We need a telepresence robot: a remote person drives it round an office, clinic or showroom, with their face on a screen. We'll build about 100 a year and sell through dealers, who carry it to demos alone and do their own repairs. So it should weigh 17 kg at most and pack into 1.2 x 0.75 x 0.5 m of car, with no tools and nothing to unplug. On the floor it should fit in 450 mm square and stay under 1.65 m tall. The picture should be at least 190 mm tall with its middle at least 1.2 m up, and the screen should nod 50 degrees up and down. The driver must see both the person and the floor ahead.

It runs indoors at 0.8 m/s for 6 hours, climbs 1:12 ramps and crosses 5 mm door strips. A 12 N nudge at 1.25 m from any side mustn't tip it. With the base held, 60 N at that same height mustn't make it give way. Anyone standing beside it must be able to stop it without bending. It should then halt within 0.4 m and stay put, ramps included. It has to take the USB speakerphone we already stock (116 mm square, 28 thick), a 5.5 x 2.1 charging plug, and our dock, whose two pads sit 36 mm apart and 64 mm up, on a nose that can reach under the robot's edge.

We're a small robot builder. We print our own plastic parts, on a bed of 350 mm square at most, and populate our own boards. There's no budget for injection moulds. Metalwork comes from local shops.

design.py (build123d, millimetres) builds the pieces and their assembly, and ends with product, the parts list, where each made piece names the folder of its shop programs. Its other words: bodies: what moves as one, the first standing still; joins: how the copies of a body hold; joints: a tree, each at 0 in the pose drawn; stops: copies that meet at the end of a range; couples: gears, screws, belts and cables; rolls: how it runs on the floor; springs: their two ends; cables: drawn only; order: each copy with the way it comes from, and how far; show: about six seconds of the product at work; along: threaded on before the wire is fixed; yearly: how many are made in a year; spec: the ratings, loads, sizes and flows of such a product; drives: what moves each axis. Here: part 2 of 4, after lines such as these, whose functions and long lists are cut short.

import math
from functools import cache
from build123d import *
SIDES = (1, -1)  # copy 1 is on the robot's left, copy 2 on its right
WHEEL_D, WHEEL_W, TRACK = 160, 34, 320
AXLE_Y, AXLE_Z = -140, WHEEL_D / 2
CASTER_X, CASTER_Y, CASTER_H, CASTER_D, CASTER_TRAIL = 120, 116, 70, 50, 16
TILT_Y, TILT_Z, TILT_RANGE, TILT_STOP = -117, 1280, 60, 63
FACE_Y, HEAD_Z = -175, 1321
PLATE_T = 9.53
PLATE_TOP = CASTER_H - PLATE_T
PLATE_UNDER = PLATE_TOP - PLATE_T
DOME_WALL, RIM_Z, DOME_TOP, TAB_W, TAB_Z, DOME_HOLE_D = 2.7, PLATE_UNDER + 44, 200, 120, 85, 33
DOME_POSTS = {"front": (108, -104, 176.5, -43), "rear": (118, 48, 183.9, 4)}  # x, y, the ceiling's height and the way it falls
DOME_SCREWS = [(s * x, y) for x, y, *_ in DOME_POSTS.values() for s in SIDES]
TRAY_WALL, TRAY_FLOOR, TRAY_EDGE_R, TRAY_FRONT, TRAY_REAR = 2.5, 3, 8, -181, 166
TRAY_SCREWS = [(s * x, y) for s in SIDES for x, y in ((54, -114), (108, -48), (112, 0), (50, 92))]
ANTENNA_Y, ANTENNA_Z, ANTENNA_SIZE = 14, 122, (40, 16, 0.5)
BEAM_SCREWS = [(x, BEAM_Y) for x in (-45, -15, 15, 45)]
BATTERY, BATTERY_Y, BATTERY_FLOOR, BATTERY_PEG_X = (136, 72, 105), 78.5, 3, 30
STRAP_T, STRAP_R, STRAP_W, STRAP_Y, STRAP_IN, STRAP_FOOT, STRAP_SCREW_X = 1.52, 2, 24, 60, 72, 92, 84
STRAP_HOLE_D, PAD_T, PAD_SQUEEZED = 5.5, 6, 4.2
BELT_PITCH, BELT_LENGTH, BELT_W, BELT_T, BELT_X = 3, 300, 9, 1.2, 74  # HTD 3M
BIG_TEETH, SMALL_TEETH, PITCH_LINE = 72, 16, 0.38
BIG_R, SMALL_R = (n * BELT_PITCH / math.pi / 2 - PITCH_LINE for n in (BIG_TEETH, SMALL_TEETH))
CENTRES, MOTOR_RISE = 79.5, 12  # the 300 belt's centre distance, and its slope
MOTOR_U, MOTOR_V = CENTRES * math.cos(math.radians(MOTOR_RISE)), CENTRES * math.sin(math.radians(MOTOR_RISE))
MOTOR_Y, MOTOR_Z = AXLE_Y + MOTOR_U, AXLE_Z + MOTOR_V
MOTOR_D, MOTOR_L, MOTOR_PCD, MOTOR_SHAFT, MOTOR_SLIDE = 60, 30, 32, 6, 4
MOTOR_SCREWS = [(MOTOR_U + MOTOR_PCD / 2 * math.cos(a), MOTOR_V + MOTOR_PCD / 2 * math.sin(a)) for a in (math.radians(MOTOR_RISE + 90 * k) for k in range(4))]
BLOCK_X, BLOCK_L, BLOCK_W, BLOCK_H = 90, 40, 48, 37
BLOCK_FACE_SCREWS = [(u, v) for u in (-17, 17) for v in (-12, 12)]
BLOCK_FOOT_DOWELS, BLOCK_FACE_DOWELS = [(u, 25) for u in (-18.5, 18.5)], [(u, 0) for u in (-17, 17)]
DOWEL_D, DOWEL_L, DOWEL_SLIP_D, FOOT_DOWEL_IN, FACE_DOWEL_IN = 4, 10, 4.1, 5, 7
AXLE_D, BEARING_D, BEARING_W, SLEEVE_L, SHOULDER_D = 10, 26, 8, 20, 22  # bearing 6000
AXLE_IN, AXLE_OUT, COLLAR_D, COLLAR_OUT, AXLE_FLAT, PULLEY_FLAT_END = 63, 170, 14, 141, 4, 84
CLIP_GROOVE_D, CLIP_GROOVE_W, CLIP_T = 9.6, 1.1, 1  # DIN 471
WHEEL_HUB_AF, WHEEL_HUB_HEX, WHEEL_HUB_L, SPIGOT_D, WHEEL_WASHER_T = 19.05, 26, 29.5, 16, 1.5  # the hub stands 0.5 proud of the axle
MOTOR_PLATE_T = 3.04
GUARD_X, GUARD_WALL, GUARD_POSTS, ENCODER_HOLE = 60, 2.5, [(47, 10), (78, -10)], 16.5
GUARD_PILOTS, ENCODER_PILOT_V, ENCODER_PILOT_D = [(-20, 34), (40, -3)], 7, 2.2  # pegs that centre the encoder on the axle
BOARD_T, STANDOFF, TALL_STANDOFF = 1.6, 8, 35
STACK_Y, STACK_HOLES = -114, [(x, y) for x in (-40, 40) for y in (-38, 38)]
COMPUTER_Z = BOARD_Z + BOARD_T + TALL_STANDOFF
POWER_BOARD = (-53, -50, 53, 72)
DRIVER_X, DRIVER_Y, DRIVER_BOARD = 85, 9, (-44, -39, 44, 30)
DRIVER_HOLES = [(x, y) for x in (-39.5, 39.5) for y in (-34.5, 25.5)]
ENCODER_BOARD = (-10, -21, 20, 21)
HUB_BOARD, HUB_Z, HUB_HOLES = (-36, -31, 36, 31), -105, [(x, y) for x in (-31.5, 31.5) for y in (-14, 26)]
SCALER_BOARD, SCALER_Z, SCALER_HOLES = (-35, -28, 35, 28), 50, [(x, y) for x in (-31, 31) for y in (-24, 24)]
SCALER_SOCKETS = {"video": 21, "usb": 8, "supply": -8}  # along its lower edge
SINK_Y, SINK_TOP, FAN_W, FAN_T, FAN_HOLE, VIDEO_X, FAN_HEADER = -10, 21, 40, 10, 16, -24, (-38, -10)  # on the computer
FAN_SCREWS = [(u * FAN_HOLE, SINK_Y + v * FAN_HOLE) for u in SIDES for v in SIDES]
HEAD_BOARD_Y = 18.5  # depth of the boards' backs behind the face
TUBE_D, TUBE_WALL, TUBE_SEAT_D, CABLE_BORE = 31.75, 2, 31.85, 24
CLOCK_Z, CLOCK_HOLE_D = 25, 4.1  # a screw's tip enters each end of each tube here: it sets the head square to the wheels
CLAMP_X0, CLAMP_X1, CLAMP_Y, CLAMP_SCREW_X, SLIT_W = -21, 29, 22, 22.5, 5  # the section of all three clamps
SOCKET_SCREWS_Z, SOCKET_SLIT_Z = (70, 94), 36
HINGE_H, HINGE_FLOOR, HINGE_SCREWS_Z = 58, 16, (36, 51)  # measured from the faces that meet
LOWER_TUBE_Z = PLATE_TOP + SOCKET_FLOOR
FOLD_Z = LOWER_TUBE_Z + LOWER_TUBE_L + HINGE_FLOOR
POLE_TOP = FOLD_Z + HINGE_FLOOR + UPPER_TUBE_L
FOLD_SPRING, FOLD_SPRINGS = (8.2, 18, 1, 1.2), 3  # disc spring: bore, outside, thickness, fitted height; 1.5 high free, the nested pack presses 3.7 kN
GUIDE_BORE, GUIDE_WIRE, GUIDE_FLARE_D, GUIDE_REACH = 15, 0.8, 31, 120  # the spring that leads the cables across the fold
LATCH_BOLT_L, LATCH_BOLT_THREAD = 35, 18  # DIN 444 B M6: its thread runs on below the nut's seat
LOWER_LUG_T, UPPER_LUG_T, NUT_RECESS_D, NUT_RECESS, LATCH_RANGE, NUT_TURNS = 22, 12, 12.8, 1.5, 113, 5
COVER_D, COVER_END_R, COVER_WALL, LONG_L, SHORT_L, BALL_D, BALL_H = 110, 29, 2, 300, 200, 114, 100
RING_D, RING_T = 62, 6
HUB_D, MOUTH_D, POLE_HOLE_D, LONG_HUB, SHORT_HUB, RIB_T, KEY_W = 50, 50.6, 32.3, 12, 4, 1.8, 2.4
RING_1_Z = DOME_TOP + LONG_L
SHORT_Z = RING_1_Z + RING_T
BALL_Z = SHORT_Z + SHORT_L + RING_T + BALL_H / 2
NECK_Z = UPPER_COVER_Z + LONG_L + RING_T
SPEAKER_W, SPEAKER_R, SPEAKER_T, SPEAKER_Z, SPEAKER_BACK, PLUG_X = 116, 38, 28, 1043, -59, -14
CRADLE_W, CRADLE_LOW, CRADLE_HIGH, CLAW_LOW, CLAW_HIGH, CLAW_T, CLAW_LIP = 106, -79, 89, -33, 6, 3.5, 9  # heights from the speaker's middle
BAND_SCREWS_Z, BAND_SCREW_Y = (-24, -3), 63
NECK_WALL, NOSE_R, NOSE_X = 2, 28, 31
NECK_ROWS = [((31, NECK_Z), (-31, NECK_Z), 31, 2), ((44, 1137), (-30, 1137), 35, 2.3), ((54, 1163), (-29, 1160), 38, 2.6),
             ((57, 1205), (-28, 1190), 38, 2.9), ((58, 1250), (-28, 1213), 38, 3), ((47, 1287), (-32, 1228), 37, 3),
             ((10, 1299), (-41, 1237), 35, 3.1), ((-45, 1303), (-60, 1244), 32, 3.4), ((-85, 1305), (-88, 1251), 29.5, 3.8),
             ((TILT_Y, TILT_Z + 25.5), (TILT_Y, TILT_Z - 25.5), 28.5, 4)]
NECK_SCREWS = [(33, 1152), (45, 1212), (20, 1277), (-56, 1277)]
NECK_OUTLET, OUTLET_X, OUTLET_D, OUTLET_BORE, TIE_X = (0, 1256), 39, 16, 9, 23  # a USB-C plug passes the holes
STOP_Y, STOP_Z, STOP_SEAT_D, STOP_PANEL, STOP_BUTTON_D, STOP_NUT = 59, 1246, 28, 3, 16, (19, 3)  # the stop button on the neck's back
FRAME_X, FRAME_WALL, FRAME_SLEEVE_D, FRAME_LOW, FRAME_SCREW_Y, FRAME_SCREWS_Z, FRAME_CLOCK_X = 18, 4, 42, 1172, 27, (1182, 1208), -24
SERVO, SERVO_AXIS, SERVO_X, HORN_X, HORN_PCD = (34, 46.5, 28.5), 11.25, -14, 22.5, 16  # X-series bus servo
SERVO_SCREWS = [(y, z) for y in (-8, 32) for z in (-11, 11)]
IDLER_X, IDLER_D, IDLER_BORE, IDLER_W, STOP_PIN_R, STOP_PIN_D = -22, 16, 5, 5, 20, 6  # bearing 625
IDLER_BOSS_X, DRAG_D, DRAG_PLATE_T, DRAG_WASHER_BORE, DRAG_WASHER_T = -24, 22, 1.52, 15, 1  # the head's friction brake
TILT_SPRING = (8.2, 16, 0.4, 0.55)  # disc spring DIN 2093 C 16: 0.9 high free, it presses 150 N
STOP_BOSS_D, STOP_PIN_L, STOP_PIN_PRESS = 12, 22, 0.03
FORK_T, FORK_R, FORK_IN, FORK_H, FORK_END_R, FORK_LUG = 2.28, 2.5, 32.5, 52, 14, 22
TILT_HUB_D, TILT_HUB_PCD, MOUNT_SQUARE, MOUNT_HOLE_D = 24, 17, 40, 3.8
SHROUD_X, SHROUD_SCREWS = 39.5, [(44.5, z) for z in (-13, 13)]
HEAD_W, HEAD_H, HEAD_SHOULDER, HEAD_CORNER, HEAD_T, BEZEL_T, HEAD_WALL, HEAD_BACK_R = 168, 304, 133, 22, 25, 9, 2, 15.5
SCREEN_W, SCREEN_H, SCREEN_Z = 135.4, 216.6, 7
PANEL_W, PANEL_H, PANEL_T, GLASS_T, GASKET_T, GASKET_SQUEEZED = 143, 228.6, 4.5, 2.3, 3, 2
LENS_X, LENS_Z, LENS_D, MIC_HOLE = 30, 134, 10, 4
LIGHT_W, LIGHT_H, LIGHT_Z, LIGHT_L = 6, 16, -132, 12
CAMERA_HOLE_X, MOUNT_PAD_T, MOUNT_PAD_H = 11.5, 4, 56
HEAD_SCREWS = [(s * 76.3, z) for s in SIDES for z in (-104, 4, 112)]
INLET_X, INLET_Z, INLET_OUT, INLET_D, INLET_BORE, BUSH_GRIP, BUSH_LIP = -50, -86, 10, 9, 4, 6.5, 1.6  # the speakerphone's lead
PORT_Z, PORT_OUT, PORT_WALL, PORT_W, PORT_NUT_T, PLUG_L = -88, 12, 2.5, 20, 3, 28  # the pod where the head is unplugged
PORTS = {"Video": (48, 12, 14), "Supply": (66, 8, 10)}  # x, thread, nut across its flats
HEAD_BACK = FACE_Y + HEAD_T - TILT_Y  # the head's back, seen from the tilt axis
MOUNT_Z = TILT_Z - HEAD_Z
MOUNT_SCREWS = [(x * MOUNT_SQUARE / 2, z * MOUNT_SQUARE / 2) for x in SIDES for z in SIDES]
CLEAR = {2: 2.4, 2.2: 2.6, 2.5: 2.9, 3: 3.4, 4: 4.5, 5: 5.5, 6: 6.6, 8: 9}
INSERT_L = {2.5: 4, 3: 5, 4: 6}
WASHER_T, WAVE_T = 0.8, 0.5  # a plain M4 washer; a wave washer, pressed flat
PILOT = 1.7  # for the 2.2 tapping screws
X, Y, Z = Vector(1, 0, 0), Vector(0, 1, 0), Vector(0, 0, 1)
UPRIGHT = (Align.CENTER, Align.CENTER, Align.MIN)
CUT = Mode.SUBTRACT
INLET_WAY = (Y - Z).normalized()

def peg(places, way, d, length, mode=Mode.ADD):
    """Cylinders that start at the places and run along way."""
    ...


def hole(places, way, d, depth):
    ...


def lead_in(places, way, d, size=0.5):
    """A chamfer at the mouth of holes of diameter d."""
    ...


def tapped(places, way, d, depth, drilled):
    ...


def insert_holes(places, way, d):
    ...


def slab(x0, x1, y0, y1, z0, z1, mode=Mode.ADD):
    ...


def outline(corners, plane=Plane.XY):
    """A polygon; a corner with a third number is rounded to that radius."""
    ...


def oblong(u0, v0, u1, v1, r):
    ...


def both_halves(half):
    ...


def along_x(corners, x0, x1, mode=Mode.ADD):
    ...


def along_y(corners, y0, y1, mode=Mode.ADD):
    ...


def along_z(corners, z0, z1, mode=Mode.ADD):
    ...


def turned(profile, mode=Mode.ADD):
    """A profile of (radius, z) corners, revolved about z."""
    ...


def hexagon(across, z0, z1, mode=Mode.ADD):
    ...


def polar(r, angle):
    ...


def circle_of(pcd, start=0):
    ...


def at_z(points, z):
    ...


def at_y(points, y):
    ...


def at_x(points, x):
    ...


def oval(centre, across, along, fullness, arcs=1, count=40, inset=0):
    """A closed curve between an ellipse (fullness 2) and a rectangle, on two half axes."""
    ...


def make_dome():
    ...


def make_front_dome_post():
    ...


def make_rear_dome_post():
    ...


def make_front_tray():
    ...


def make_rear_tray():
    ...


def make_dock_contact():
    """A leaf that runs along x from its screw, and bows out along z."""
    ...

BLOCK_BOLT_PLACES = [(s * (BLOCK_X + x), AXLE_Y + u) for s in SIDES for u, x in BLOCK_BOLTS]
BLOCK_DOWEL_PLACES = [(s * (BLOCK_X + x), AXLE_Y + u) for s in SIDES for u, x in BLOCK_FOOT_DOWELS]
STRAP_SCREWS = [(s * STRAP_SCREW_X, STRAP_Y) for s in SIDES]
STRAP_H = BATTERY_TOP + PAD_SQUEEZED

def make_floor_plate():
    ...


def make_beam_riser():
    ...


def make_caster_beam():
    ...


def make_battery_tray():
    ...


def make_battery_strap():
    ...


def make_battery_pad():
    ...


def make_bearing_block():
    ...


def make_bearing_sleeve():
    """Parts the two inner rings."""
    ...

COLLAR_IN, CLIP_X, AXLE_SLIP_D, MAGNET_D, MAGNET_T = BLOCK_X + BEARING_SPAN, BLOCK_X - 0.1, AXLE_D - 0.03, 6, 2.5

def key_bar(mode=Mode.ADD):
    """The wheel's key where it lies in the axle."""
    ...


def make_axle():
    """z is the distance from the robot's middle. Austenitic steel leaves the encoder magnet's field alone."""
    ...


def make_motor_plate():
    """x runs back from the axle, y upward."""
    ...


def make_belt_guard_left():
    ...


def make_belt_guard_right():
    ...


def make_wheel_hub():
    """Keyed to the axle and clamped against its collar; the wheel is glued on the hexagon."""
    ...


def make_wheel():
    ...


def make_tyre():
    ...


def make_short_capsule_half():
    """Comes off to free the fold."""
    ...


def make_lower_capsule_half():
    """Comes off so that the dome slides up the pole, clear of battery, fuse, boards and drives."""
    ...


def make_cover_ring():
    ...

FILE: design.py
def make_speaker_cradle():
    """z from the speakerphone's middle."""
    r, side, front, plate = COVER_D / 2, SPEAKER_W / 2 + 0.3, SPEAKER_BACK - SPEAKER_T - 0.3, SPEAKER_BACK + 3.5
    outer, top = side + CLAW_T, SPEAKER_W / 2 + 0.2
    with BuildPart() as cradle:
        along_y(oblong(-CRADLE_W / 2, CRADLE_LOW, CRADLE_W / 2, CRADLE_HIGH, 6), SPEAKER_BACK, plate)
        along_y(oblong(-44, -top - 4, 44, -SPEAKER_W / 2, 1.5), front + 4, SPEAKER_BACK)  # ledge
        along_z(both_halves([(outer, front - CLAW_T, 6), (outer, -20, 20), (r, 0)]), CLAW_LOW, CLAW_HIGH)
        along_z(both_halves([(side - CLAW_LIP, front - 5), (side - CLAW_LIP, front), (side, front, 2.5), (side, SPEAKER_BACK)]), CLAW_LOW, CLAW_HIGH, CUT)
        peg([(0, 0, CLAW_LOW)], Z, COVER_D + 6, CLAW_HIGH - CLAW_LOW)
        along_z(oblong(-9, r - 2, 9, BAND_SCREW_Y + 5, 2), CLAW_LOW, CLAW_HIGH)  # clamp ears
        for s in SIDES:
            along_z([(s * 26, plate, 0.5), (s * side, plate, 2), (s * side, -22, 1)], CLAW_LOW, CLAW_HIGH, CUT)
        hole([(0, 0, CLAW_LOW)], Z, COVER_D, CLAW_HIGH - CLAW_LOW)
        lead_in([(0, 0, CLAW_LOW)], Z, COVER_D, 0.5)
        slab(-1.5, 1.5, 0, 80, CLAW_LOW, CLAW_HIGH, CUT)
        screws = [(BAND_SCREW_Y, z) for z in BAND_SCREWS_Z]
        hole(at_x(screws, -9), X, CLEAR[3], 9)
        hole(at_x(screws, 9), -X, 4, INSERT_L[3])
        hole(at_x(screws, 9), -X, CLEAR[3], 9)
        along_y(oblong(PLUG_X - 3, 64, PLUG_X + 3, CRADLE_HIGH + 5, 2.5), SPEAKER_BACK, plate, CUT)  # cable slot
        # a sprung tongue latches over the speakerphone's top edge
        along_y([(9, 20), (10, 20), (10, top + 4), (18, top + 4), (18, 20), (19, 20), (19, top + 5), (9, top + 5)], SPEAKER_BACK, plate, CUT)
        slab(10, 18, SPEAKER_BACK + 2, plate, 24, top + 4, CUT)
        along_x([(SPEAKER_BACK, top), (SPEAKER_BACK - 1.2, top), (SPEAKER_BACK - 1.2, top + 1), (SPEAKER_BACK, top + 4)], 10, 18)
    return cradle.part


# ================================================================ Neck; heights as in the robot
def between(rows, steps):
    """More rows, on smooth curves through the given ones."""
    ends = [[2 * a - b for a, b in zip(rows[0], rows[1])], *rows, [2 * a - b for a, b in zip(rows[-1], rows[-2])]]
    blend = lambda a, b, c, d, t: b + t * (c - a + t * (2 * a - 5 * b + 4 * c - d + t * (3 * (b - c) + d - a))) / 2
    return [[blend(*values, k / steps) for values in zip(*ends[i:i + 4])] for i in range(len(rows) - 1) for k in range(steps)] + [rows[-1]]


@cache
def neck_body(wall=0):
    """The neck's skin, or the room that lies one wall inside it."""
    sections = []
    for y0, z0, y1, z1, half, fullness in between([(*back, *throat, *rest) for back, throat, *rest in NECK_ROWS], 2):
        back, throat = Vector(0, y0, z0), Vector(0, y1, z1)
        depth = (back - throat) / 2
        sections.append(oval((back + throat) / 2, X * (half - wall), depth - depth.normalized() * wall * 1.1, fullness, 3, 36))
    with BuildPart() as body:
        with Locations((0, TILT_Y, TILT_Z)):
            Cylinder(NOSE_R - wall, 2 * (NOSE_X - wall), rotation=(0, 90, 0))
        fillet(body.edges().filter_by(GeomType.CIRCLE), 2.4 - wall)
        add(Solid.make_loft(sections))
    return body.part


def neck_shell(s):
    pilots, plain = at_x(NECK_SCREWS[1:3], 0), at_x(NECK_SCREWS[::3], 0)  # two bosses locate the shells, two only bear
    with BuildPart() as room:
        add(neck_body(NECK_WALL))
        slab(-50, 50, -50, 70, NECK_Z - 1, NECK_Z + NECK_WALL, CUT)
        hole(at_x(NECK_SCREWS, 0.5 * -s), X * s, 9, 50)
        if s > 0:
            hole(at_x([NECK_OUTLET], OUTLET_X - BUSH_GRIP + 0.2), X, OUTLET_D + 5, 20)
    with BuildPart() as shell:
        add(neck_body())
        add(room.part, mode=CUT)
        slab(0, -60 * s, -160, 80, NECK_Z - 5, 1320, CUT)
        hole([(0, 0, NECK_Z - 1)], Z, MOUTH_D, 6)
        hole([(0, TILT_Y, TILT_Z)], X * s, TILT_HUB_D + 1.5, 40)
        hole([(0, STOP_Y + 5, STOP_Z)], -Y, STOP_SEAT_D + 0.6, 15)
        if s > 0:
            hole(at_x(NECK_SCREWS, 0), X, CLEAR[3] + 0.6, 50)
            hole(pilots, X, 7.3, 1.7)
            hole(plain, X, 10, 1.5)
            hole(at_x(NECK_SCREWS, 5), X, 6.6, 50)
            peg(at_x([NECK_OUTLET], OUTLET_X), -X, OUTLET_D + 4, 6)
            hole(at_x([NECK_OUTLET], 20), X, OUTLET_D, 30)
        else:
            peg(pilots, X, 6.7, 1.5)
            peg(plain, X, 9, 1.5)
            insert_holes(at_x(NECK_SCREWS, 1.5), -X, 3)
            r = STOP_BOSS_D / 2 + 0.4
            along_x(oblong(TILT_Y, TILT_Z - r, TILT_Y + STOP_PIN_R + r, TILT_Z + r, r - 0.1), -40, -20, CUT)  # the stop pin's boss passes
    return shell.part


def make_neck_shell_left():
    return neck_shell(1)


def make_neck_shell_right():
    return neck_shell(-1)


SERVO_TAIL = TILT_Y + SERVO[1] - SERVO_AXIS


def make_neck_frame():
    inner, tail = FRAME_X - FRAME_WALL, SERVO_TAIL + 0.5
    clock, button, nut_seat, (across, high) = (FRAME_CLOCK_X, 0, POLE_TOP - CLOCK_Z), (0, STOP_Y, STOP_Z), STOP_Y - STOP_PANEL, STOP_NUT
    with BuildPart() as frame:
        along_x([(20, POLE_TOP - 6), (20, 1258), (29, 1268, 4), (29, 1286, 8), (-20, 1290), (tail, 1296), (tail, 1261), (-32, 1251, 10), (-18, 1238), (-18, POLE_TOP - 6)], -FRAME_X, FRAME_X)
        along_x([(16, POLE_TOP + 4), (16, 1260), (32, 1274), (32, 1300), (tail + 4, 1300), (tail + 4, 1264.5), (-30, 1255), (-14, 1240), (-14, POLE_TOP + 4)], -inner, inner, CUT)
        along_x(oblong(TILT_Y - 17, TILT_Z - 16, tail + 12, TILT_Z + 16, 8), IDLER_X, SERVO_X)
        peg([(-NOSE_X, TILT_Y + STOP_PIN_R, TILT_Z)], X, STOP_BOSS_D, NOSE_X + IDLER_X)
        peg([(IDLER_BOSS_X, TILT_Y, TILT_Z)], X, DRAG_D - 1, IDLER_X - IDLER_BOSS_X)
        peg([clock], X, 11, 7)
        peg([button], -Y, STOP_SEAT_D, STOP_Y - FRAME_X)
        hole([button], -Y, STOP_BUTTON_D + 0.3, STOP_Y - 24)
        hole([button], -Y, 8, STOP_Y - 14)  # the stop lead
        along_y([(u, STOP_Z + v) for u, v in (polar((across + 0.4) / math.sqrt(3), 60 * k) for k in range(6))], nut_seat - high, nut_seat, CUT)
        along_x(oblong(28, STOP_Z - across / 2 - 0.2, nut_seat - high, STOP_Z + across / 2 + 0.2, 0.5), -STOP_SEAT_D, STOP_SEAT_D, CUT)  # the nut goes in here
        peg([(0, 0, FRAME_LOW)], Z, FRAME_SLEEVE_D, POLE_TOP + 4 - FRAME_LOW)
        along_z(oblong(-10, 15, 10, FRAME_SCREW_Y + 6, 2), FRAME_LOW, FRAME_SCREWS_Z[1] + 9)
        hole([(0, 0, FRAME_LOW)], Z, TUBE_D + 0.15, POLE_TOP - FRAME_LOW)
        lead_in([(0, 0, FRAME_LOW)], Z, TUBE_D + 0.15, 1)
        hole([(0, 0, POLE_TOP)], Z, CABLE_BORE, 6)
        slab(-1, 1, 0, 40, FRAME_LOW, POLE_TOP - 8, CUT)
        screws = [(FRAME_SCREW_Y, z) for z in FRAME_SCREWS_Z]
        hole(at_x(screws, -10), X, CLEAR[4], 20)
        hole(at_x(screws, -10), X, 5, INSERT_L[4])
        hole([clock], X, 5, INSERT_L[4])
        hole([clock], X, CLEAR[4], 10)
        hole(at_x(NECK_SCREWS[2:], -30), X, 9.5, 60)
        hole(at_x([NECK_OUTLET], 0), X, OUTLET_D, 30)
        hole([(4, tail, TILT_Z)], Y, 14, 6)  # the servo's lead
        hole([(IDLER_X, TILT_Y, TILT_Z)], X, IDLER_D - 0.03, SERVO_X - IDLER_X)
        hole([(IDLER_BOSS_X, TILT_Y, TILT_Z)], X, 13, 4)  # the shoulder takes the disc spring on one side, the bearing on the other
        lead_in([(SERVO_X, TILT_Y, TILT_Z)], -X, IDLER_D, 0.4)
        hole([(-NOSE_X, TILT_Y + STOP_PIN_R, TILT_Z)], X, STOP_PIN_D - STOP_PIN_PRESS, NOSE_X + SERVO_X)  # servo and shroud trap the pin endwise
        places = [(IDLER_X, TILT_Y + y, TILT_Z + z) for y, z in SERVO_SCREWS]
        hole(places, X, CLEAR[2.5], 8)
        hole(places, X, 5, 3.5)
    return frame.part


# ================================================================ Tilt joint; the origin lies on its axis
TILT_HUB_T, HORN_PILOT_D, HORN_SCREW_SEAT = FORK_IN - HORN_X, 8, 6
DRAG_PLATE_X = IDLER_BOSS_X - TILT_SPRING[3] - DRAG_PLATE_T
IDLER_FLANGE_T, IDLER_SHOULDER = FORK_IN + DRAG_PLATE_X - DRAG_WASHER_T, FORK_IN + IDLER_X
IDLER_NECK_D, IDLER_JOURNAL_D, IDLER_PIN_L = 7.9, IDLER_BORE - 0.02, IDLER_SHOULDER + IDLER_W - 0.2  # a screw clamps the inner ring on the journal
IDLER_THREAD, IDLER_DRILL, DRAG_PLATE_BORE = 6.5, 8, 8


def make_horn_hub():
    r, pilot = TILT_HUB_D / 2, HORN_PILOT_D / 2 + 0.05
    with BuildPart() as hub:
        turned([(pilot, 0), (r, 0), (r, TILT_HUB_T - 0.5), (r - 0.5, TILT_HUB_T), (pilot, TILT_HUB_T)])
        hole(at_z(circle_of(HORN_PCD), 0), Z, CLEAR[2], TILT_HUB_T)
        hole(at_z(circle_of(HORN_PCD), HORN_SCREW_SEAT), Z, 4.4, TILT_HUB_T)
        hole(at_z(circle_of(TILT_HUB_PCD, 45), 0), Z, 3, TILT_HUB_T)
    return hub.part


def make_idler_pin():
    """z runs inward from the fork's leg."""
    r, journal, end = DRAG_D / 2, IDLER_JOURNAL_D / 2, IDLER_PIN_L
    with BuildPart() as pin:
        turned([(0, 0), (r, 0), (r, IDLER_FLANGE_T), (IDLER_NECK_D / 2, IDLER_FLANGE_T), (IDLER_NECK_D / 2, IDLER_SHOULDER), (journal, IDLER_SHOULDER),
                (journal, end - 0.3), (journal - 0.3, end), (0, end)])
        hole(at_z(circle_of(TILT_HUB_PCD, 45), 0), Z, 3, IDLER_FLANGE_T)
        tapped([(0, 0, end)], -Z, 3, IDLER_THREAD, IDLER_DRILL)
    return pin.part


def make_drag_plate():
    """The disc spring presses it on the friction washer: 0.49 N m hold the head, whose weight asks 0.37, with the power off. Its tail straddles the stop pin's boss."""
    half = STOP_BOSS_D / 2 + 0.15
    with BuildPart() as plate:
        with BuildSketch():
            Circle(DRAG_D / 2)
            add(outline([(0, -half - 3), (STOP_PIN_R + 3, -half - 3, 1), (STOP_PIN_R + 3, half + 3, 1), (0, half + 3)]))
            with Locations((STOP_PIN_R + 5, 0)):
                SlotCenterToCenter(10, 2 * half, mode=CUT)
            Circle(DRAG_PLATE_BORE / 2, mode=CUT)
        extrude(amount=DRAG_PLATE_T)
    return plate.part


def fork_leg(root):
    """A leg's outline, from y = root back round the axis; its two lugs meet the stop pin."""
    way, aside = Vector(*polar(1, TILT_STOP)), Vector(*polar(STOP_PIN_D / 2, TILT_STOP + 90))
    foot, tip = aside + way * math.sqrt(FORK_END_R ** 2 - aside.length ** 2), aside + way * ((FORK_LUG - aside.Y) / way.Y)
    upper = [(foot.X, foot.Y), (tip.X, tip.Y), (HEAD_BACK + 13, FORK_H / 2), (root, FORK_H / 2)]
    with BuildSketch() as leg:
        with BuildLine():
            Polyline(*upper, *[(u, -v) for u, v in reversed(upper)])
            ThreePointArc((foot.X, -foot.Y), (FORK_END_R, 0), (foot.X, foot.Y))
        make_face()
        fillet([v for v in leg.vertices() if abs(abs(v.Y) - FORK_LUG) < 0.01], 1.5)
        with Locations(*circle_of(TILT_HUB_PCD, 45)):
            Circle(CLEAR[3] / 2, mode=CUT)
    return leg.sketch


def make_tilt_fork():
    with BuildPart() as fork:
        along_z(both_halves([(FORK_IN + FORK_T, 30), (FORK_IN + FORK_T, HEAD_BACK, FORK_R + FORK_T)])
                + both_halves([(-FORK_IN, 30), (-FORK_IN, HEAD_BACK + FORK_T, FORK_R)]), -FORK_H / 2, FORK_H / 2)
        extrude(Plane.YZ * fork_leg(HEAD_BACK - 1), 40, both=True, mode=Mode.INTERSECT)
        hole(at_y(MOUNT_SCREWS, HEAD_BACK), Y, MOUNT_HOLE_D, FORK_T)
    return fork.part


def make_tilt_shroud():
    """Covers one leg of the fork, and half of the gap between head and neck."""
    high = FORK_H / 2 + 2.5
    side = lambda inset: [(HEAD_BACK, inset - high - 2), (NOSE_R - inset, inset - NOSE_R - 1, NOSE_R - inset), (NOSE_R - inset, NOSE_R + 1 - inset, NOSE_R - inset), (HEAD_BACK, high + 2 - inset)]
    with BuildPart() as shroud:
        along_x(side(0), NOSE_X + 1, SHROUD_X)
        fillet([e for e in shroud.edges().group_by(Axis.X)[-1] if e.center().Y > HEAD_BACK + 1], 2)
        along_x(side(2), NOSE_X + 1, SHROUD_X - 2, CUT)
        for s in SIDES:
            slab(0.2, NOSE_X + 2, HEAD_BACK, HEAD_BACK + 10, s * (high - 0.3), s * (high + 1.7))
        along_y(oblong(SHROUD_X - 2, -19, SHROUD_X + 10, 19, 1.9), HEAD_BACK, HEAD_BACK + 3.5)
        hole(at_y(SHROUD_SCREWS, HEAD_BACK), Y, CLEAR[2.5], 3.5)
    return shroud.part


# ================================================================ Head
def head_outline(y, inset=0):
    """Straight sides and arched ends."""
    x, top, shoulder = HEAD_W / 2, HEAD_H / 2, HEAD_SHOULDER
    with BuildSketch(Plane.XZ.offset(-y)) as sketch:
        with BuildLine():
            for s in SIDES:
                ThreePointArc((s * x, s * shoulder), (0, s * top), (-s * x, s * shoulder))
                Line((s * x, -shoulder), (s * x, shoulder))
        make_face()
        fillet(sketch.vertices(), HEAD_CORNER)
        if inset:
            offset(amount=-inset)
    return sketch.sketch


CAMERA_SCREWS = [(s * LENS_X + u * CAMERA_HOLE_X, LENS_Z) for s in SIDES for u in SIDES]
HEAD_BOARD_SCREWS = [(x, HUB_Z + z) for x, z in HUB_HOLES] + [(x, SCALER_Z + z) for x, z in SCALER_HOLES]
SHROUD_PLACES = [(s * x, MOUNT_Z + z) for s in SIDES for x, z in SHROUD_SCREWS]
PANEL_FRONT = HEAD_WALL + GASKET_SQUEEZED
INLET = Vector(INLET_X, HEAD_T - 1, INLET_Z)
PORT_FACES = {name: Vector(x, HEAD_T - 1, PORT_Z) + INLET_WAY * PORT_OUT for name, (x, *_) in PORTS.items()}


def panel_edge(grow, r=1):
    return oblong(-PANEL_W / 2 - grow, SCREEN_Z - PANEL_H / 2 - grow, PANEL_W / 2 + grow, SCREEN_Z + PANEL_H / 2 + grow, r)


def screen_edge(grow, r=1):
    return oblong(-SCREEN_W / 2 - grow, SCREEN_Z - SCREEN_H / 2 - grow, SCREEN_W / 2 + grow, SCREEN_Z + SCREEN_H / 2 + grow, r)


def make_bezel():
    with BuildPart() as bezel:
        extrude(head_outline(0), BEZEL_T, dir=Y)
        fillet(bezel.edges().group_by(Axis.Y)[0], 3)
        extrude(head_outline(HEAD_WALL, HEAD_WALL), BEZEL_T, dir=Y, mode=CUT)
        along_y(panel_edge(2, 2), HEAD_WALL, 7)
        peg(at_y(HEAD_SCREWS, HEAD_WALL), Y, 7.4, BEZEL_T - HEAD_WALL)
        along_y(panel_edge(0.5), HEAD_WALL, BEZEL_T, CUT)
        along_y(screen_edge(0.5), 0, HEAD_WALL, CUT)
        insert_holes(at_y(HEAD_SCREWS, BEZEL_T), -Y, 2.5)
        peg(at_y(CAMERA_SCREWS, HEAD_WALL), Y, 5.5, BEZEL_T - HEAD_WALL)
        hole(at_y(CAMERA_SCREWS, BEZEL_T), -Y, PILOT, 6.5)
        lenses = [(s * LENS_X, 0, LENS_Z) for s in SIDES]
        hole(lenses, Y, LENS_D + 0.8, HEAD_WALL)
        lead_in(lenses, Y, LENS_D + 0.8, 1)
        peg([(0, HEAD_WALL, LENS_Z)], Y, 9.5, 3)
        hole([(0, HEAD_WALL, LENS_Z)], Y, 6.2, 3)
        hole([(0, 0, LENS_Z)], Y, MIC_HOLE, HEAD_WALL)
        for grow, y0, mode in ((1.7, HEAD_WALL, Mode.ADD), (0.15, 0, CUT)):  # a sleeve for the light pipe
            with BuildSketch(Plane.XZ.offset(-y0)):
                with Locations((0, LIGHT_Z)):
                    SlotOverall(LIGHT_H + 2 * grow, LIGHT_W + 2 * grow, rotation=90)
            extrude(amount=y0 - BEZEL_T, mode=mode)
    return bezel.part


def make_rear_shell():
    floor = HEAD_T - HEAD_WALL
    mounts = [(x, MOUNT_Z + z) for x, z in MOUNT_SCREWS]
    with BuildPart() as room:
        extrude(head_outline(BEZEL_T, HEAD_WALL), floor - BEZEL_T, dir=Y)
        fillet(room.edges().group_by(Axis.Y)[-1], HEAD_BACK_R - HEAD_WALL)
        hole(at_y(HEAD_SCREWS, BEZEL_T), Y, 8, HEAD_T)
        slab(-HEAD_W / 2, HEAD_W / 2, floor - MOUNT_PAD_T, floor, MOUNT_Z - MOUNT_PAD_H / 2, MOUNT_Z + MOUNT_PAD_H / 2, CUT)  # carries the fork's moment to both sides
    with BuildPart() as lip:
        extrude(head_outline(BEZEL_T - 2, HEAD_WALL + 0.3), 2, dir=Y)
        extrude(head_outline(BEZEL_T, 1), 1.5, dir=Y)
        extrude(head_outline(BEZEL_T - 2, HEAD_WALL + 1.5), 4, dir=Y, mode=CUT)
    with BuildPart() as shell:
        extrude(head_outline(BEZEL_T), HEAD_T - BEZEL_T, dir=Y)
        fillet(shell.edges().group_by(Axis.Y)[-1], HEAD_BACK_R)
        first, last = PORT_FACES.values()
        with BuildSketch(Plane((first + last) / 2, x_dir=X, z_dir=INLET_WAY)):
            SlotCenterToCenter(last.X - first.X, PORT_W)
        extrude(amount=-PORT_OUT - PORT_W / 2)
        add(room.part, mode=CUT)
        for name, (x, d, across) in PORTS.items():  # each socket screws into a captive nut
            hole([PORT_FACES[name]], -INLET_WAY, d + 0.3, PORT_WALL)
            with BuildSketch(Plane(PORT_FACES[name] - INLET_WAY * PORT_WALL, x_dir=X, z_dir=INLET_WAY)):
                RegularPolygon((across + 0.4) / 2, 6, major_radius=False)
            extrude(amount=-PORT_OUT - PORT_W / 2, mode=CUT)
        add(lip.part)
        hole(at_y(HEAD_SCREWS, BEZEL_T), Y, CLEAR[2.5] + 0.4, HEAD_T)
        hole(at_y(HEAD_SCREWS, BEZEL_T + 4), Y, 5.4, HEAD_T)
        peg([(s * 64, floor, z) for s in SIDES for z in (-103, 4, 114)], -Y, 6, floor - PANEL_FRONT - PANEL_T)  # these press the panel on its gasket
        for x in (-MOUNT_SQUARE / 2, MOUNT_SQUARE / 2):  # ribs spread the fork's load
            slab(x - 1, x + 1, floor - 2, floor, -120, 120)
        peg(at_y(mounts + SHROUD_PLACES, floor), -Y, 8.5, 6.5)
        insert_holes(at_y(mounts, HEAD_T), -Y, 3)
        insert_holes(at_y(SHROUD_PLACES, HEAD_T), -Y, 2.5)
        peg(at_y(HEAD_BOARD_SCREWS, floor), -Y, 5.5, floor - HEAD_BOARD_Y)
        hole(at_y(HEAD_BOARD_SCREWS, HEAD_BOARD_Y), Y, PILOT, HEAD_T - HEAD_BOARD_Y - 1)
        peg([INLET - INLET_WAY * 6], INLET_WAY, INLET_D + 5, INLET_OUT + 6)
        hole([INLET - INLET_WAY * 9], INLET_WAY, INLET_D, INLET_OUT + 10)
        hole([INLET - INLET_WAY * 7], INLET_WAY, INLET_D + BUSH_LIP + 0.2, INLET_OUT - BUSH_GRIP + 7.2)  # room for the grommet's lip
        with BuildSketch(Plane.XZ.offset(-floor)):  # vents
            with Locations((0, 104)), GridLocations(0, 6, 1, 4):
                SlotOverall(30, 2.5)
        extrude(amount=-HEAD_WALL, mode=CUT)
    return shell.part


def make_display_gasket():
    with BuildPart() as gasket:
        along_z(panel_edge(0), 0, GASKET_T)
        along_z(screen_edge(0.5), 0, GASKET_T, CUT)
    return gasket.part


def make_light_pipe():
    with BuildPart() as pipe:
        with BuildSketch():
            SlotOverall(LIGHT_H, LIGHT_W, rotation=90)
        extrude(amount=LIGHT_L)
    return pipe.part


# ================================================================ Boards
def bare_board(edges, holes, d):
    with BuildPart() as board:
        along_z(oblong(*edges, 2), 0, BOARD_T)
        hole(at_z(holes, 0), Z, d, BOARD_T)
    return board.part


ENCODER_HOLES = [(0, s * ENCODER_HOLE) for s in SIDES]
ENCODER_PILOTS = [(ENCODER_PILOT_V, s * ENCODER_HOLE) for s in SIDES]


def make_power_board():
    return bare_board(POWER_BOARD, STACK_HOLES, 3.2)


def make_motor_driver():
    return bare_board(DRIVER_BOARD, DRIVER_HOLES, 3.2)


def make_encoder_board():
    with BuildPart() as board:
        add(bare_board(ENCODER_BOARD, ENCODER_HOLES, 2.7))
        hole(at_z(ENCODER_PILOTS, 0), Z, ENCODER_PILOT_D, BOARD_T)
    return board.part


def make_hub_board():
    return bare_board(HUB_BOARD, HUB_HOLES, 2.7)


# ================================================================ Bought units
def make_motor_stator():
    with BuildPart() as stator:
        turned([(3.05, 0), (22, 0), (22, 5), (8, 5), (8, 10), (25, 10), (25, 22), (8, 22), (8, 25.8), (3.05, 25.8)])
        with Locations((0, 0, 16)), PolarLocations(20, 12):
            Box(12, 2.5, 12, mode=CUT)
        hole(at_z(circle_of(MOTOR_PCD), 0), Z, 3, 5)
    return stator.part


SHAFT_END = BELT_X - 7.5 - BLOCK_X


def make_motor_rotor():
    r, shaft = MOTOR_D / 2, MOTOR_SHAFT / 2
    with BuildPart() as rotor:
        turned([(0, SHAFT_END), (shaft - 0.4, SHAFT_END), (shaft, SHAFT_END + 0.4), (shaft, 26), (25.5, 26), (25.5, 8), (r, 8), (r, MOTOR_L, 2), (0, MOTOR_L)])
        hole(at_z([polar(17, 60 * k) for k in range(6)], 26), Z, 9, 4)
        slab(shaft - 0.5, shaft, -shaft, shaft, SHAFT_END, -8, CUT)
    return rotor.part


def belt_teeth(r, teeth, z0, z1):
    with BuildSketch(Plane.XY.offset(z0)) as wheel:
        Circle(r)
        with PolarLocations(r - 0.3, teeth):
            Circle(0.92, mode=CUT)
    extrude(wheel.sketch, z1 - z0)


def make_axle_pulley():
    with BuildPart() as pulley:
        belt_teeth(BIG_R, BIG_TEETH, -1, BELT_W + 1)
        peg([(0, 0, -1)], -Z, 22, 8)
        hole([(0, 0, -9)], Z, AXLE_D, 20)
        hole([(0, 0, -5)], X, 4, 12)
    return pulley.part


def make_motor_pulley():
    with BuildPart() as pulley:
        belt_teeth(SMALL_R, SMALL_TEETH, -0.5, BELT_W + 0.5)
        peg([(0, 0, -0.5)], -Z, 18, 7)
        peg([(0, 0, BELT_W + 0.5)], Z, 18, 1)
        hole([(0, 0, -8)], Z, MOTOR_SHAFT, 20)
        hole([(0, 0, -4)], X, 3, 10)
    return pulley.part


def make_belt():
    """x runs back from the axle, y upward."""
    wrap = math.degrees(math.acos((BIG_R - SMALL_R) / CENTRES))
    with BuildPart() as belt:
        with BuildSketch():
            for grow, mode in ((BELT_T, Mode.ADD), (0, CUT)):
                big = lambda angle: Vector(*polar(BIG_R + grow, MOTOR_RISE + angle))
                small = lambda angle: Vector(*polar(SMALL_R + grow, MOTOR_RISE + angle)) + Vector(MOTOR_U, MOTOR_V)
                with BuildLine():
                    ThreePointArc(big(wrap), big(180), big(-wrap))
                    Line(big(-wrap), small(-wrap))
                    ThreePointArc(small(-wrap), small(0), small(wrap))
                    Line(small(wrap), big(wrap))
                make_face(mode=mode)
        extrude(amount=BELT_W)
    return belt.part


def make_caster_stem():
    with BuildPart() as stem:
        turned([(0, 56), (7, 56), (7, 57.8), (4, 57.8), (4, 63.2), (14, 63.2), (14, CASTER_H), (4, CASTER_H), (4, CASTER_H + 20), (3.2, CASTER_H + 21), (0, CASTER_H + 21)])
    return stem.part


def make_caster_fork():
    axle = CASTER_D / 2
    with BuildPart() as fork:
        peg([(0, 0, 58)], Z, 34, 5)
        for x in (-13.5, 11):
            along_x([(-10, 59), (-4, 38, 10), (CASTER_TRAIL - 5, axle - 8, 5), (CASTER_TRAIL + 9, axle - 8, 6), (CASTER_TRAIL + 9, axle + 6, 10), (10, 59)], x, x + 2.5)
        peg([(-15, CASTER_TRAIL, axle)], X, 6, 30)
        hole([(0, 0, 58)], Z, 8.1, 5)
    return fork.part


def make_caster_wheel():
    with BuildPart() as wheel:
        turned([(3.05, -10.8), (7, -10.8), (7, -7), (18, -7), (18, -10), (CASTER_D / 2, -10, 5), (CASTER_D / 2, 10, 5), (18, 10), (18, 7), (7, 7), (7, 10.8), (3.05, 10.8)])
    return wheel.part


def make_battery():
    with BuildPart() as pack:
        Box(*BATTERY, align=UPRIGHT)
        fillet(pack.edges(), 6)
    return pack.part


def make_computer():
    with BuildPart() as computer:
        along_z(oblong(-45, -43, 45, 43, 3), 0, BOARD_T)
        hole(at_z(STACK_HOLES, 0), Z, 3.2, BOARD_T)
        slab(-30, 30, SINK_Y - 24, SINK_Y + 24, BOARD_T, 7)
        with Locations((0, SINK_Y, 7)), GridLocations(5.3, 0, 12, 1):
            Box(1.5, 48, SINK_TOP - 7, align=UPRIGHT)
        peg(at_z(FAN_SCREWS, 7), Z, 6, SINK_TOP - 7)
        hole(at_z(FAN_SCREWS, SINK_TOP), -Z, 3, 10)
        for x, w, h in ((VIDEO_X, 9, 3.3), (-3, 15, 15), (20, 16, 13)):  # USB-C with video, spare USB, network
            slab(x - w / 2, x + w / 2, 26, 44, BOARD_T, BOARD_T + h)
        slab(34, 43, -28, -12, BOARD_T, 9)  # supply and serial
        slab(FAN_HEADER[0] - 2, FAN_HEADER[0] + 2, FAN_HEADER[1] - 3, FAN_HEADER[1] + 3, BOARD_T, 7)
    return computer.part


def make_fan():
    half = FAN_W / 2
    with BuildPart() as fan:
        along_z(oblong(-half, -half, half, half, 4), 0, FAN_T)
        hole([(0, 0, 0)], Z, FAN_W - 2, FAN_T)
        peg([(0, 0, 0)], Z, 18, FAN_T - 1)
        with PolarLocations(half - 6, 4, 45):
            Box(12, 2, 1.5, align=UPRIGHT)
        hole([(x, y - SINK_Y, 0) for x, y in FAN_SCREWS], Z, CLEAR[3], FAN_T)
    return fan.part


def make_servo_case():
    w, l, h = SERVO
    with BuildPart() as case:
        along_x(oblong(-SERVO_AXIS, -h / 2, l - SERVO_AXIS, h / 2, 3), SERVO_X, SERVO_X + w)
        hole(at_x(SERVO_SCREWS, SERVO_X), X, 2.5, 5)
        hole([(SERVO_X + w, 0, 0)], -X, 8.1, 8)
    return case.part


def make_servo_horn():
    face = SERVO_X + SERVO[0]
    with BuildPart() as horn:
        peg([(face - 7, 0, 0)], X, HORN_PILOT_D, HORN_X + 1.5 - face + 7)
        peg([(face + 0.1, 0, 0)], X, 20.5, HORN_X - face - 0.1)
        hole(at_x(circle_of(HORN_PCD), face), X, 2, 3)
    return horn.part


def make_display():
    with BuildPart() as display:
        along_y(panel_edge(0), PANEL_FRONT, PANEL_FRONT + PANEL_T)
        along_y(screen_edge(0), PANEL_FRONT - GLASS_T, PANEL_FRONT)
    return display.part

def make_display_driver():
    with BuildPart() as driver:
        add(bare_board(SCALER_BOARD, SCALER_HOLES, 2.7))
        slab(-8, 8, -6, 10, BOARD_T, 3.2)
        slab(-16, 16, 21, 27, BOARD_T, 4)
        for x in SCALER_SOCKETS.values():
            slab(x - 4.5, x + 4.5, -28, -21, BOARD_T, 6)
    return driver.part


def camera(lens):
    """A board camera that looks along z, with a lens of that bulge."""
    with BuildPart() as module:
        along_z(oblong(-15, -8, 15, 8, 2), -1.2, 0)
        hole([(s * CAMERA_HOLE_X, 0, 0) for s in SIDES], -Z, CLEAR[2.2], 1.2)
        slab(-6, 6, -6, 6, 0, 4)
        turned([(0, 4), (LENS_D / 2, 4), (LENS_D / 2, 8.2), (3.5, 8.2), (2, 8.2 + lens), (0, 8.2 + lens)])
    return module.part


def make_speakerphone():
    half = SPEAKER_W / 2
    with BuildPart() as speaker:
        along_z(oblong(-half, -half, half, half, SPEAKER_R), 0, SPEAKER_T)
        fillet(speaker.edges().group_by(Axis.Z)[-1], 6)
        turned([(20, SPEAKER_T), (22, SPEAKER_T - 1.5), (24, SPEAKER_T - 1.5), (26, SPEAKER_T)], CUT)
        turned([(0, SPEAKER_T), (0, SPEAKER_T - 1), (4, SPEAKER_T - 1), (5, SPEAKER_T)], CUT)
        with BuildSketch(Plane.XY.offset(SPEAKER_T)):
            with Locations((0, -46)):
                SlotOverall(16, 5)
            for pcd, count in ((62, 30), (74, 36)):
                with PolarLocations(pcd / 2, count):
                    Circle(1.2)
        extrude(amount=-1, mode=CUT)
        slab(PLUG_X - 3, PLUG_X + 3, half - 6, half, 4.5, 7.5, CUT)
    return speaker.part


def make_speaker_plug():
    with BuildPart() as plug:
        along_z(oblong(-5, -3.5, 5, 3.5, 2.5), 0, 16)
        slab(-3.02, 3.02, -1.5, 1.5, -5.5, 0)
    return plug.part


def make_eye_bolt():
    """DIN 444 M6; the eye's axis is x."""
    with BuildPart() as bolt:
        peg([(-3.5, 0, 0)], X, 14, 7)
        peg([(0, 0, 0)], Z, 6, LATCH_BOLT_L)
        hole([(-3.5, 0, 0)], X, 6.06, 7)
    return bolt.part


def make_rocker_switch():
    with BuildPart() as switch:
        slab(-9.5, 9.5, -6.35, 6.35, -11, 0)
        slab(-10.5, 10.5, -7.5, 7.5, 0, 2)
        along_y([(-8.3, 2), (8.3, 2), (8.3, 5.09), (-8.3, 3.08)], -5, 5)
        for x in (-3.5, 3.5):
            slab(x - 0.4, x + 0.4, -2.4, 2.4, -17.1, -11)
    return switch.part


def make_stop_button():
    with BuildPart() as button:
        turned([(0, -20), (7, -20), (7, -10), (8, -10), (8, 0), (10, 0), (10, 4), (6, 4), (6, 9), (12, 9), (12, 15, 4), (0, 16)])
        for x in (-3, 3):
            slab(x - 0.25, x + 0.25, -1.4, 1.4, -26, -20)
    return button.part


def make_charging_jack():
    with BuildPart() as jack:
        turned([(0, -13), (3.25, -13), (3.25, -8), (4, -8), (4, 0), (5, 0), (5, 2), (2.8, 2), (2.8, -7), (1, -7), (1, 1), (0, 1)])
    return jack.part


def make_ring_terminal():
    with BuildPart() as terminal:
        peg([(0, 0, 0)], Z, 6.5, 0.8)
        slab(0, 7, -1.5, 1.5, 0, 0.8)
        peg([(6, 0, 1.7)], X, 3.4, 6)
        hole([(0, 0, 0)], Z, 3.2, 0.8)
    return terminal.part


def cable_bush(bore, seat):
    r, waist = bore / 2, seat / 2
    with BuildPart() as bush:
        turned([(r, 2), (waist + 1.5, 2), (waist + 1.5, 0), (waist, 0), (waist, -BUSH_GRIP), (waist + BUSH_LIP / 2, -BUSH_GRIP), (waist - 0.3, -BUSH_GRIP - 2), (r, -BUSH_GRIP - 2)])
    return bush.part


def panel_socket(d):
    """A round socket on a short lead; one thread holds it in the wall, the other takes the plug's ring."""
    r = d / 2
    with BuildPart() as socket:
        turned([(0, -10), (r, -10), (r, 0), (r + 1.5, 0), (r + 1.5, 2), (r, 2), (r, 8), (r - 1, 8), (r - 1, 3), (0, 3)])
    return socket.part


def screw_plug(d):
    r = d / 2
    with BuildPart() as plug:
        turned([(0, 8), (r, 8), (r, 3), (r + 1.5, 3), (r + 1.5, 12), (r + 0.5, 12), (r + 0.5, 20), (r - 1.5, PLUG_L), (0, PLUG_L)])
    return plug.part


def make_cable_guide():
    """It bends in an arc as the pole folds, slides 75 out of the lower half, and pushes its cables back in."""
    return sleeve(GUIDE_BORE, GUIDE_BORE + 2 * GUIDE_WIRE, -GUIDE_REACH, HINGE_FLOOR - GUIDE_WIRE, GUIDE_FLARE_D, GUIDE_WIRE)


def cable_tie(bundle):
    """Drawn tight round a bundle and trimmed; its head can't pass the grommet, so a pull doesn't reach the plugs."""
    with BuildPart() as tie:
        peg([(0, 0, 0)], Z, bundle + 2.2, 2.5)
        slab(0, bundle / 2 + 3.5, -2, 2, 0, 2.5)
        hole([(0, 0, 0)], Z, bundle, 2.5)
    return tie.part


def make_antenna():
    with BuildPart() as film:
        Box(*ANTENNA_SIZE, align=UPRIGHT)
    return film.part


# ================================================================ Standard parts
@cache
def screw(kind, d, length):
    """ISO 4762 cap, ISO 7380 button or ISO 4026 set screw."""
    r, tip = d / 2, 0.12 * d
    shank = [(0, -length), (r - tip, -length), (r, tip - length), (r, 0)]
    with BuildPart() as part:
        if kind == "cap":
            head, high = {2: 3.8, 2.5: 4.5, 3: 5.5, 4: 7, 5: 8.5, 6: 10}[d] / 2, d
            turned(shank + [(head, 0), (head, 0.9 * d), (0.9 * head, d), (0, d)])
        elif kind == "button":
            head, high = 0.95 * d, 0.55 * d
            turned(shank + [(head, 0), (head, 0.15 * high), (0.9 * head, 0.4 * high), (0.42 * head, high), (0, high)])
        else:
            high = 0
            turned(shank + [(0, 0)])
        hexagon({"cap": 0.78, "button": 0.63, "set": 0.5}[kind] * d, high - {"cap": 0.55, "button": 0.35, "set": 0.55}[kind] * d, high, CUT)
    return part.part


@cache
def tapping_screw(length):
    with BuildPart() as part:
        turned([(0, -length), (0.2, -length), (1.1, 1.76 - length), (1.1, 0), (2.1, 0), (2.1, 1.06), (1.4, 1.83), (0, 1.83)])
        for u, v in ((1.1, 0.25), (0.25, 1.1)):
            slab(-u, u, -v, v, 0.85, 2, CUT)
    return part.part


@cache
def sleeve(bore, outside, z0, z1, flange=0, flange_t=0):
    """A washer, insert, bush, magnet, pin or bearing ring; a flange lies beyond z1."""
    with BuildPart() as part:
        peg([(0, 0, z0)], Z, outside, z1 - z0)
        if flange:
            peg([(0, 0, z1)], Z, flange, flange_t)
        if bore:
            hole([(0, 0, z0)], Z, bore, z1 - z0 + flange_t)
    return part.part


def insert(d):
    return sleeve(d, d + 1, -INSERT_L[d], 0)


@cache
def nut(d, across, high, lock=0):
    with BuildPart() as part:
        hexagon(across, 0, high)
        if lock:
            turned([(0, high), (0.47 * across, high), (0.4 * across, high + lock), (0, high + lock)])
        hole([(0, 0, 0)], Z, d, high + lock)
    return part.part


@cache
def standoff(length):
    with BuildPart() as part:
        hexagon(5.5, 0, length)
        peg([(0, 0, 0)], -Z, 3, 6)
        hole([(0, 0, length)], -Z, 3, 6)
    return part.part


def disc_spring(bore, outside, thick, high):
    """As fitted; its rim stands on z = 0."""
    with BuildPart() as part:
        turned([(outside / 2, 0), (outside / 2, thick), (bore / 2, high), (bore / 2, high - thick)])
    return part.part


def make_wheel_key():
    with BuildPart() as part:
        key_bar()
    return part.part


def clip(groove, outside, thick, gap):
    with BuildPart() as part:
        peg([(0, 0, 0)], Z, outside, thick)
        hole([(0, 0, 0)], Z, groove, thick)
        slab(0, outside, -gap / 2, gap / 2, 0, thick, CUT)
    return part.part


# ================================================================ Places
def facing(place, way, x_way=None):
    """Sets a piece's origin on place with its z along way: a screw's head stands toward way."""
    return Plane(place, x_dir=x_way, z_dir=way).location


def on_axle(s, x, u=0, v=0):
    return facing((s * x, AXLE_Y + u, AXLE_Z + v), X * s, Z)


def on_motor(s, x, turn=0):
    return facing((s * x, MOTOR_Y, MOTOR_Z), X * s, Vector(0, *polar(1, 90 + turn)))


def inboard(s, x, points):
    return [facing((s * x, AXLE_Y + u, AXLE_Z + v), X * -s) for u, v in points]


HEAD, TILT, FOLD = Pos(0, FACE_Y, HEAD_Z), Pos(0, TILT_Y, TILT_Z), Pos(0, 0, FOLD_Z)
RING_1_TURN = 45  # its slots then lie along the lower capsule's way off
RINGS = [Pos(0, 0, RING_1_Z) * Rot(0, 0, RING_1_TURN), Pos(0, 0, BALL_Z - BALL_H / 2) * Rot(0, 180, 0), Pos(0, 0, BALL_Z + BALL_H / 2), Pos(0, 0, NECK_Z - RING_T)]
SHORT_HALVES, LOWER_HALVES = ([Pos(0, 0, z) * Rot(0, 0, turn) for turn in (0, 180)] for z in (SHORT_Z, DOME_TOP))
CLAMP_SCREWS_Z = [PLATE_TOP + z for z in SOCKET_SCREWS_Z] + [FOLD_Z + way * z for way in (-1, 1) for z in HINGE_SCREWS_Z]
PANEL_IN, PLATE_IN = TRAY_REAR - TRAY_WALL, BLOCK_X - MOTOR_PLATE_T
NUT_Z = FOLD_Z + UPPER_LUG_T - NUT_RECESS
CLOCK_SCREWS_Z = [LOWER_TUBE_Z + CLOCK_Z] + [FOLD_Z + way * (HINGE_FLOOR + CLOCK_Z) for way in (-1, 1)]
FOLD_NUT_X = CLAMP_X0 - FOLD_SPRING[3] - (FOLD_SPRINGS - 1) * FOLD_SPRING[2]
FAN_Z = COMPUTER_Z + SINK_TOP

if __name__ == "__main__":
    lower_half, short_half, ring = make_lower_capsule_half(), make_short_capsule_half(), make_cover_ring()
    block, bearing_sleeve, axle, motor_plate, belt = make_bearing_block(), make_bearing_sleeve(), make_axle(), make_motor_plate(), make_belt()
    stator, rotor, axle_pulley, motor_pulley = make_motor_stator(), make_motor_rotor(), make_axle_pulley(), make_motor_pulley()
    wheel, tyre, encoder, driver, circlip = make_wheel(), make_tyre(), make_encoder_board(), make_motor_driver(), clip(CLIP_GROOVE_D, 13.5, CLIP_T, 1.5)
    caster_stem, caster_fork, caster_wheel = make_caster_stem(), make_caster_fork(), make_caster_wheel()
    contact, terminal, antenna, shroud = make_dock_contact(), make_ring_terminal(), make_antenna(), make_tilt_shroud()
    wheel_hub, wheel_key, front_post, rear_post, fold_spring = make_wheel_hub(), make_wheel_key(), make_front_dome_post(), make_rear_dome_post(), disc_spring(*FOLD_SPRING)
    dowel = sleeve(0, DOWEL_D, 0, DOWEL_L)
    posts = {end: [Pos(s * x, y, PLATE_TOP) * Rot(0, 0, 90 + s * (way - 90)) for s in SIDES] for end, (x, y, _, way) in DOME_POSTS.items()}
    ports = {name: HEAD * facing(face, INLET_WAY, X) for name, face in PORT_FACES.items()}
    bearing_places = [on_axle(s, BLOCK_X + x) for s in SIDES for x in (BEARING_W + SLEEVE_L, 0)]
    assembly = Compound(children=[
        Pos(0, 0, PLATE_UNDER) * make_floor_plate(),  # Floor plate-1
        Pos(0, 0, 0) * make_front_tray(),  # Front tray-1
        Pos(0, 0, 0) * make_rear_tray(),  # Rear tray-1
        Pos(0, 0, 0) * make_dome(),  # Dome-1
        *[facing((x, y, PLATE_UNDER - TRAY_FLOOR), -Z) * sleeve(4.3, 9, 0, WAVE_T) for x, y in TRAY_SCREWS],  # Tray wave washer
        *[facing((x, y, PLATE_UNDER - TRAY_FLOOR - WAVE_T), -Z) * screw("button", 4, 10) for x, y in TRAY_SCREWS],  # Tray screw
        *[place * front_post for place in posts["front"]],  # Front dome post
        *[place * rear_post for place in posts["rear"]],  # Rear dome post
        *[facing((x, y, PLATE_TOP), -Z) * insert(4) for x, y in DOME_SCREWS],  # Dome insert
        *[facing((x, y, PLATE_UNDER - TRAY_FLOOR), -Z) * sleeve(4.3, 9, 0, WAVE_T) for x, y in DOME_SCREWS],  # Dome wave washer
        *[facing((x, y, PLATE_UNDER - TRAY_FLOOR - WAVE_T), -Z) * screw("button", 4, 20) for x, y in DOME_SCREWS],  # Dome screw
        Pos(0, 0, PLATE_TOP) * make_beam_riser(),  # Beam riser-1
        Pos(0, 0, CASTER_H) * make_caster_beam(),  # Caster beam-1
        *[Pos(x, y, CASTER_H + PLATE_T) * screw("cap", 5, 25) for x, y in BEAM_SCREWS],  # Beam screw
        *[Pos(s * CASTER_X, CASTER_Y, 0) * caster_stem for s in SIDES],  # Caster stem
        *[Pos(s * CASTER_X, CASTER_Y, 0) * caster_fork for s in SIDES],  # Caster fork
        *[facing((s * CASTER_X, CASTER_Y + CASTER_TRAIL, CASTER_D / 2), X) * caster_wheel for s in SIDES],  # Caster wheel
        *[Pos(s * CASTER_X, CASTER_Y, CASTER_H + PLATE_T) * nut(8, 13, 6.8, 2.4) for s in SIDES],  # Caster nut

        *[on_axle(s, BLOCK_X) * block for s in SIDES],  # Bearing block
        *[Pos(x, y, PLATE_TOP + BLOCK_H) * screw("cap", 5, 45) for x, y in BLOCK_BOLT_PLACES],  # Block screw
        *[Pos(x, y, PLATE_TOP + FOOT_DOWEL_IN - DOWEL_L) * dowel for x, y in BLOCK_DOWEL_PLACES],  # Foot dowel
        *[place * dowel for s in SIDES for place in inboard(s, BLOCK_X + FACE_DOWEL_IN, BLOCK_FACE_DOWELS)],  # Face dowel
        *[place * sleeve(15.7, BEARING_D, 0, BEARING_W) for place in bearing_places],  # Axle bearing outer ring
        *[place * sleeve(AXLE_D, 15.1, 0, BEARING_W) for place in bearing_places],  # Axle bearing inner ring
        *[on_axle(s, BLOCK_X + BEARING_W) * bearing_sleeve for s in SIDES],  # Bearing sleeve
        *[on_axle(s, 0) * axle for s in SIDES],  # Axle
        *[on_axle(s, CLIP_X - CLIP_T) * circlip for s in SIDES],  # Axle circlip
        *[on_axle(s, AXLE_IN) * sleeve(0, MAGNET_D, 0, MAGNET_T) for s in SIDES],  # Encoder magnet
        *[facing((min(s * BLOCK_X, s * PLATE_IN), AXLE_Y, AXLE_Z), X, Y) * motor_plate for s in SIDES],  # Motor plate
        *[place * screw("button", 4, 10) for s in SIDES for place in inboard(s, PLATE_IN, BLOCK_FACE_SCREWS)],  # Motor plate screw
        *[on_motor(s, BLOCK_X, MOTOR_RISE) * stator for s in SIDES],  # Motor stator
        *[on_motor(s, BLOCK_X) * rotor for s in SIDES],  # Motor rotor
        *[place * screw("button", 3, 8) for s in SIDES for place in inboard(s, PLATE_IN, MOTOR_SCREWS)],  # Motor screw
        *[on_axle(s, BELT_X) * axle_pulley for s in SIDES],  # Axle pulley
        *[Pos(s * (BELT_X - 5), AXLE_Y, AXLE_Z + AXLE_FLAT + 6) * screw("set", 4, 6) for s in SIDES],  # Axle pulley set screw
        *[on_motor(s, BELT_X) * motor_pulley for s in SIDES],  # Motor pulley
        *[Pos(s * (BELT_X - 4), MOTOR_Y, MOTOR_Z + MOTOR_SHAFT / 2 + 5.5) * screw("set", 3, 6) for s in SIDES],  # Motor pulley set screw
        *[facing((min(s * BELT_X, s * (BELT_X + BELT_W)), AXLE_Y, AXLE_Z), X, Y) * belt for s in SIDES],  # Belt
        Pos(0, AXLE_Y, AXLE_Z) * make_belt_guard_left(),  # Belt guard left-1
        Pos(0, AXLE_Y, AXLE_Z) * make_belt_guard_right(),  # Belt guard right-1
        *[place * screw("cap", 3, 30) for s in SIDES for place in inboard(s, GUARD_X, GUARD_POSTS)],  # Guard screw
        *[on_axle(s, GUARD_X - BOARD_T) * encoder for s in SIDES],  # Encoder board
        *[place * tapping_screw(6.5) for s in SIDES for place in inboard(s, GUARD_X - BOARD_T, [(u, v) for v, u in ENCODER_HOLES])],  # Encoder screw
        *[on_axle(s, TRACK / 2) * wheel for s in SIDES],  # Wheel
        *[on_axle(s, TRACK / 2) * tyre for s in SIDES],  # Tyre
        *[on_axle(s, 0) * wheel_key for s in SIDES],  # Wheel key
        *[on_axle(s, COLLAR_OUT) * wheel_hub for s in SIDES],  # Wheel hub
        *[on_axle(s, COLLAR_OUT + WHEEL_HUB_L) * sleeve(5.3, 20, 0, WHEEL_WASHER_T) for s in SIDES],  # Wheel washer
        *[on_axle(s, COLLAR_OUT + WHEEL_HUB_L + WHEEL_WASHER_T) * screw("button", 5, 12) for s in SIDES],  # Wheel screw

        Pos(0, BATTERY_Y, PLATE_TOP) * make_battery_tray(),  # Battery tray-1
        Pos(0, BATTERY_Y, PLATE_TOP + BATTERY_FLOOR) * make_battery(),  # Battery-1
        Pos(0, STRAP_Y, PLATE_TOP + STRAP_H - PAD_T) * make_battery_pad(),  # Battery pad-1
        Pos(0, STRAP_Y, PLATE_TOP) * make_battery_strap(),  # Battery strap-1
        *[Pos(x, y, PLATE_TOP + STRAP_T) * screw("button", 4, 10) for x, y in STRAP_SCREWS],  # Strap screw
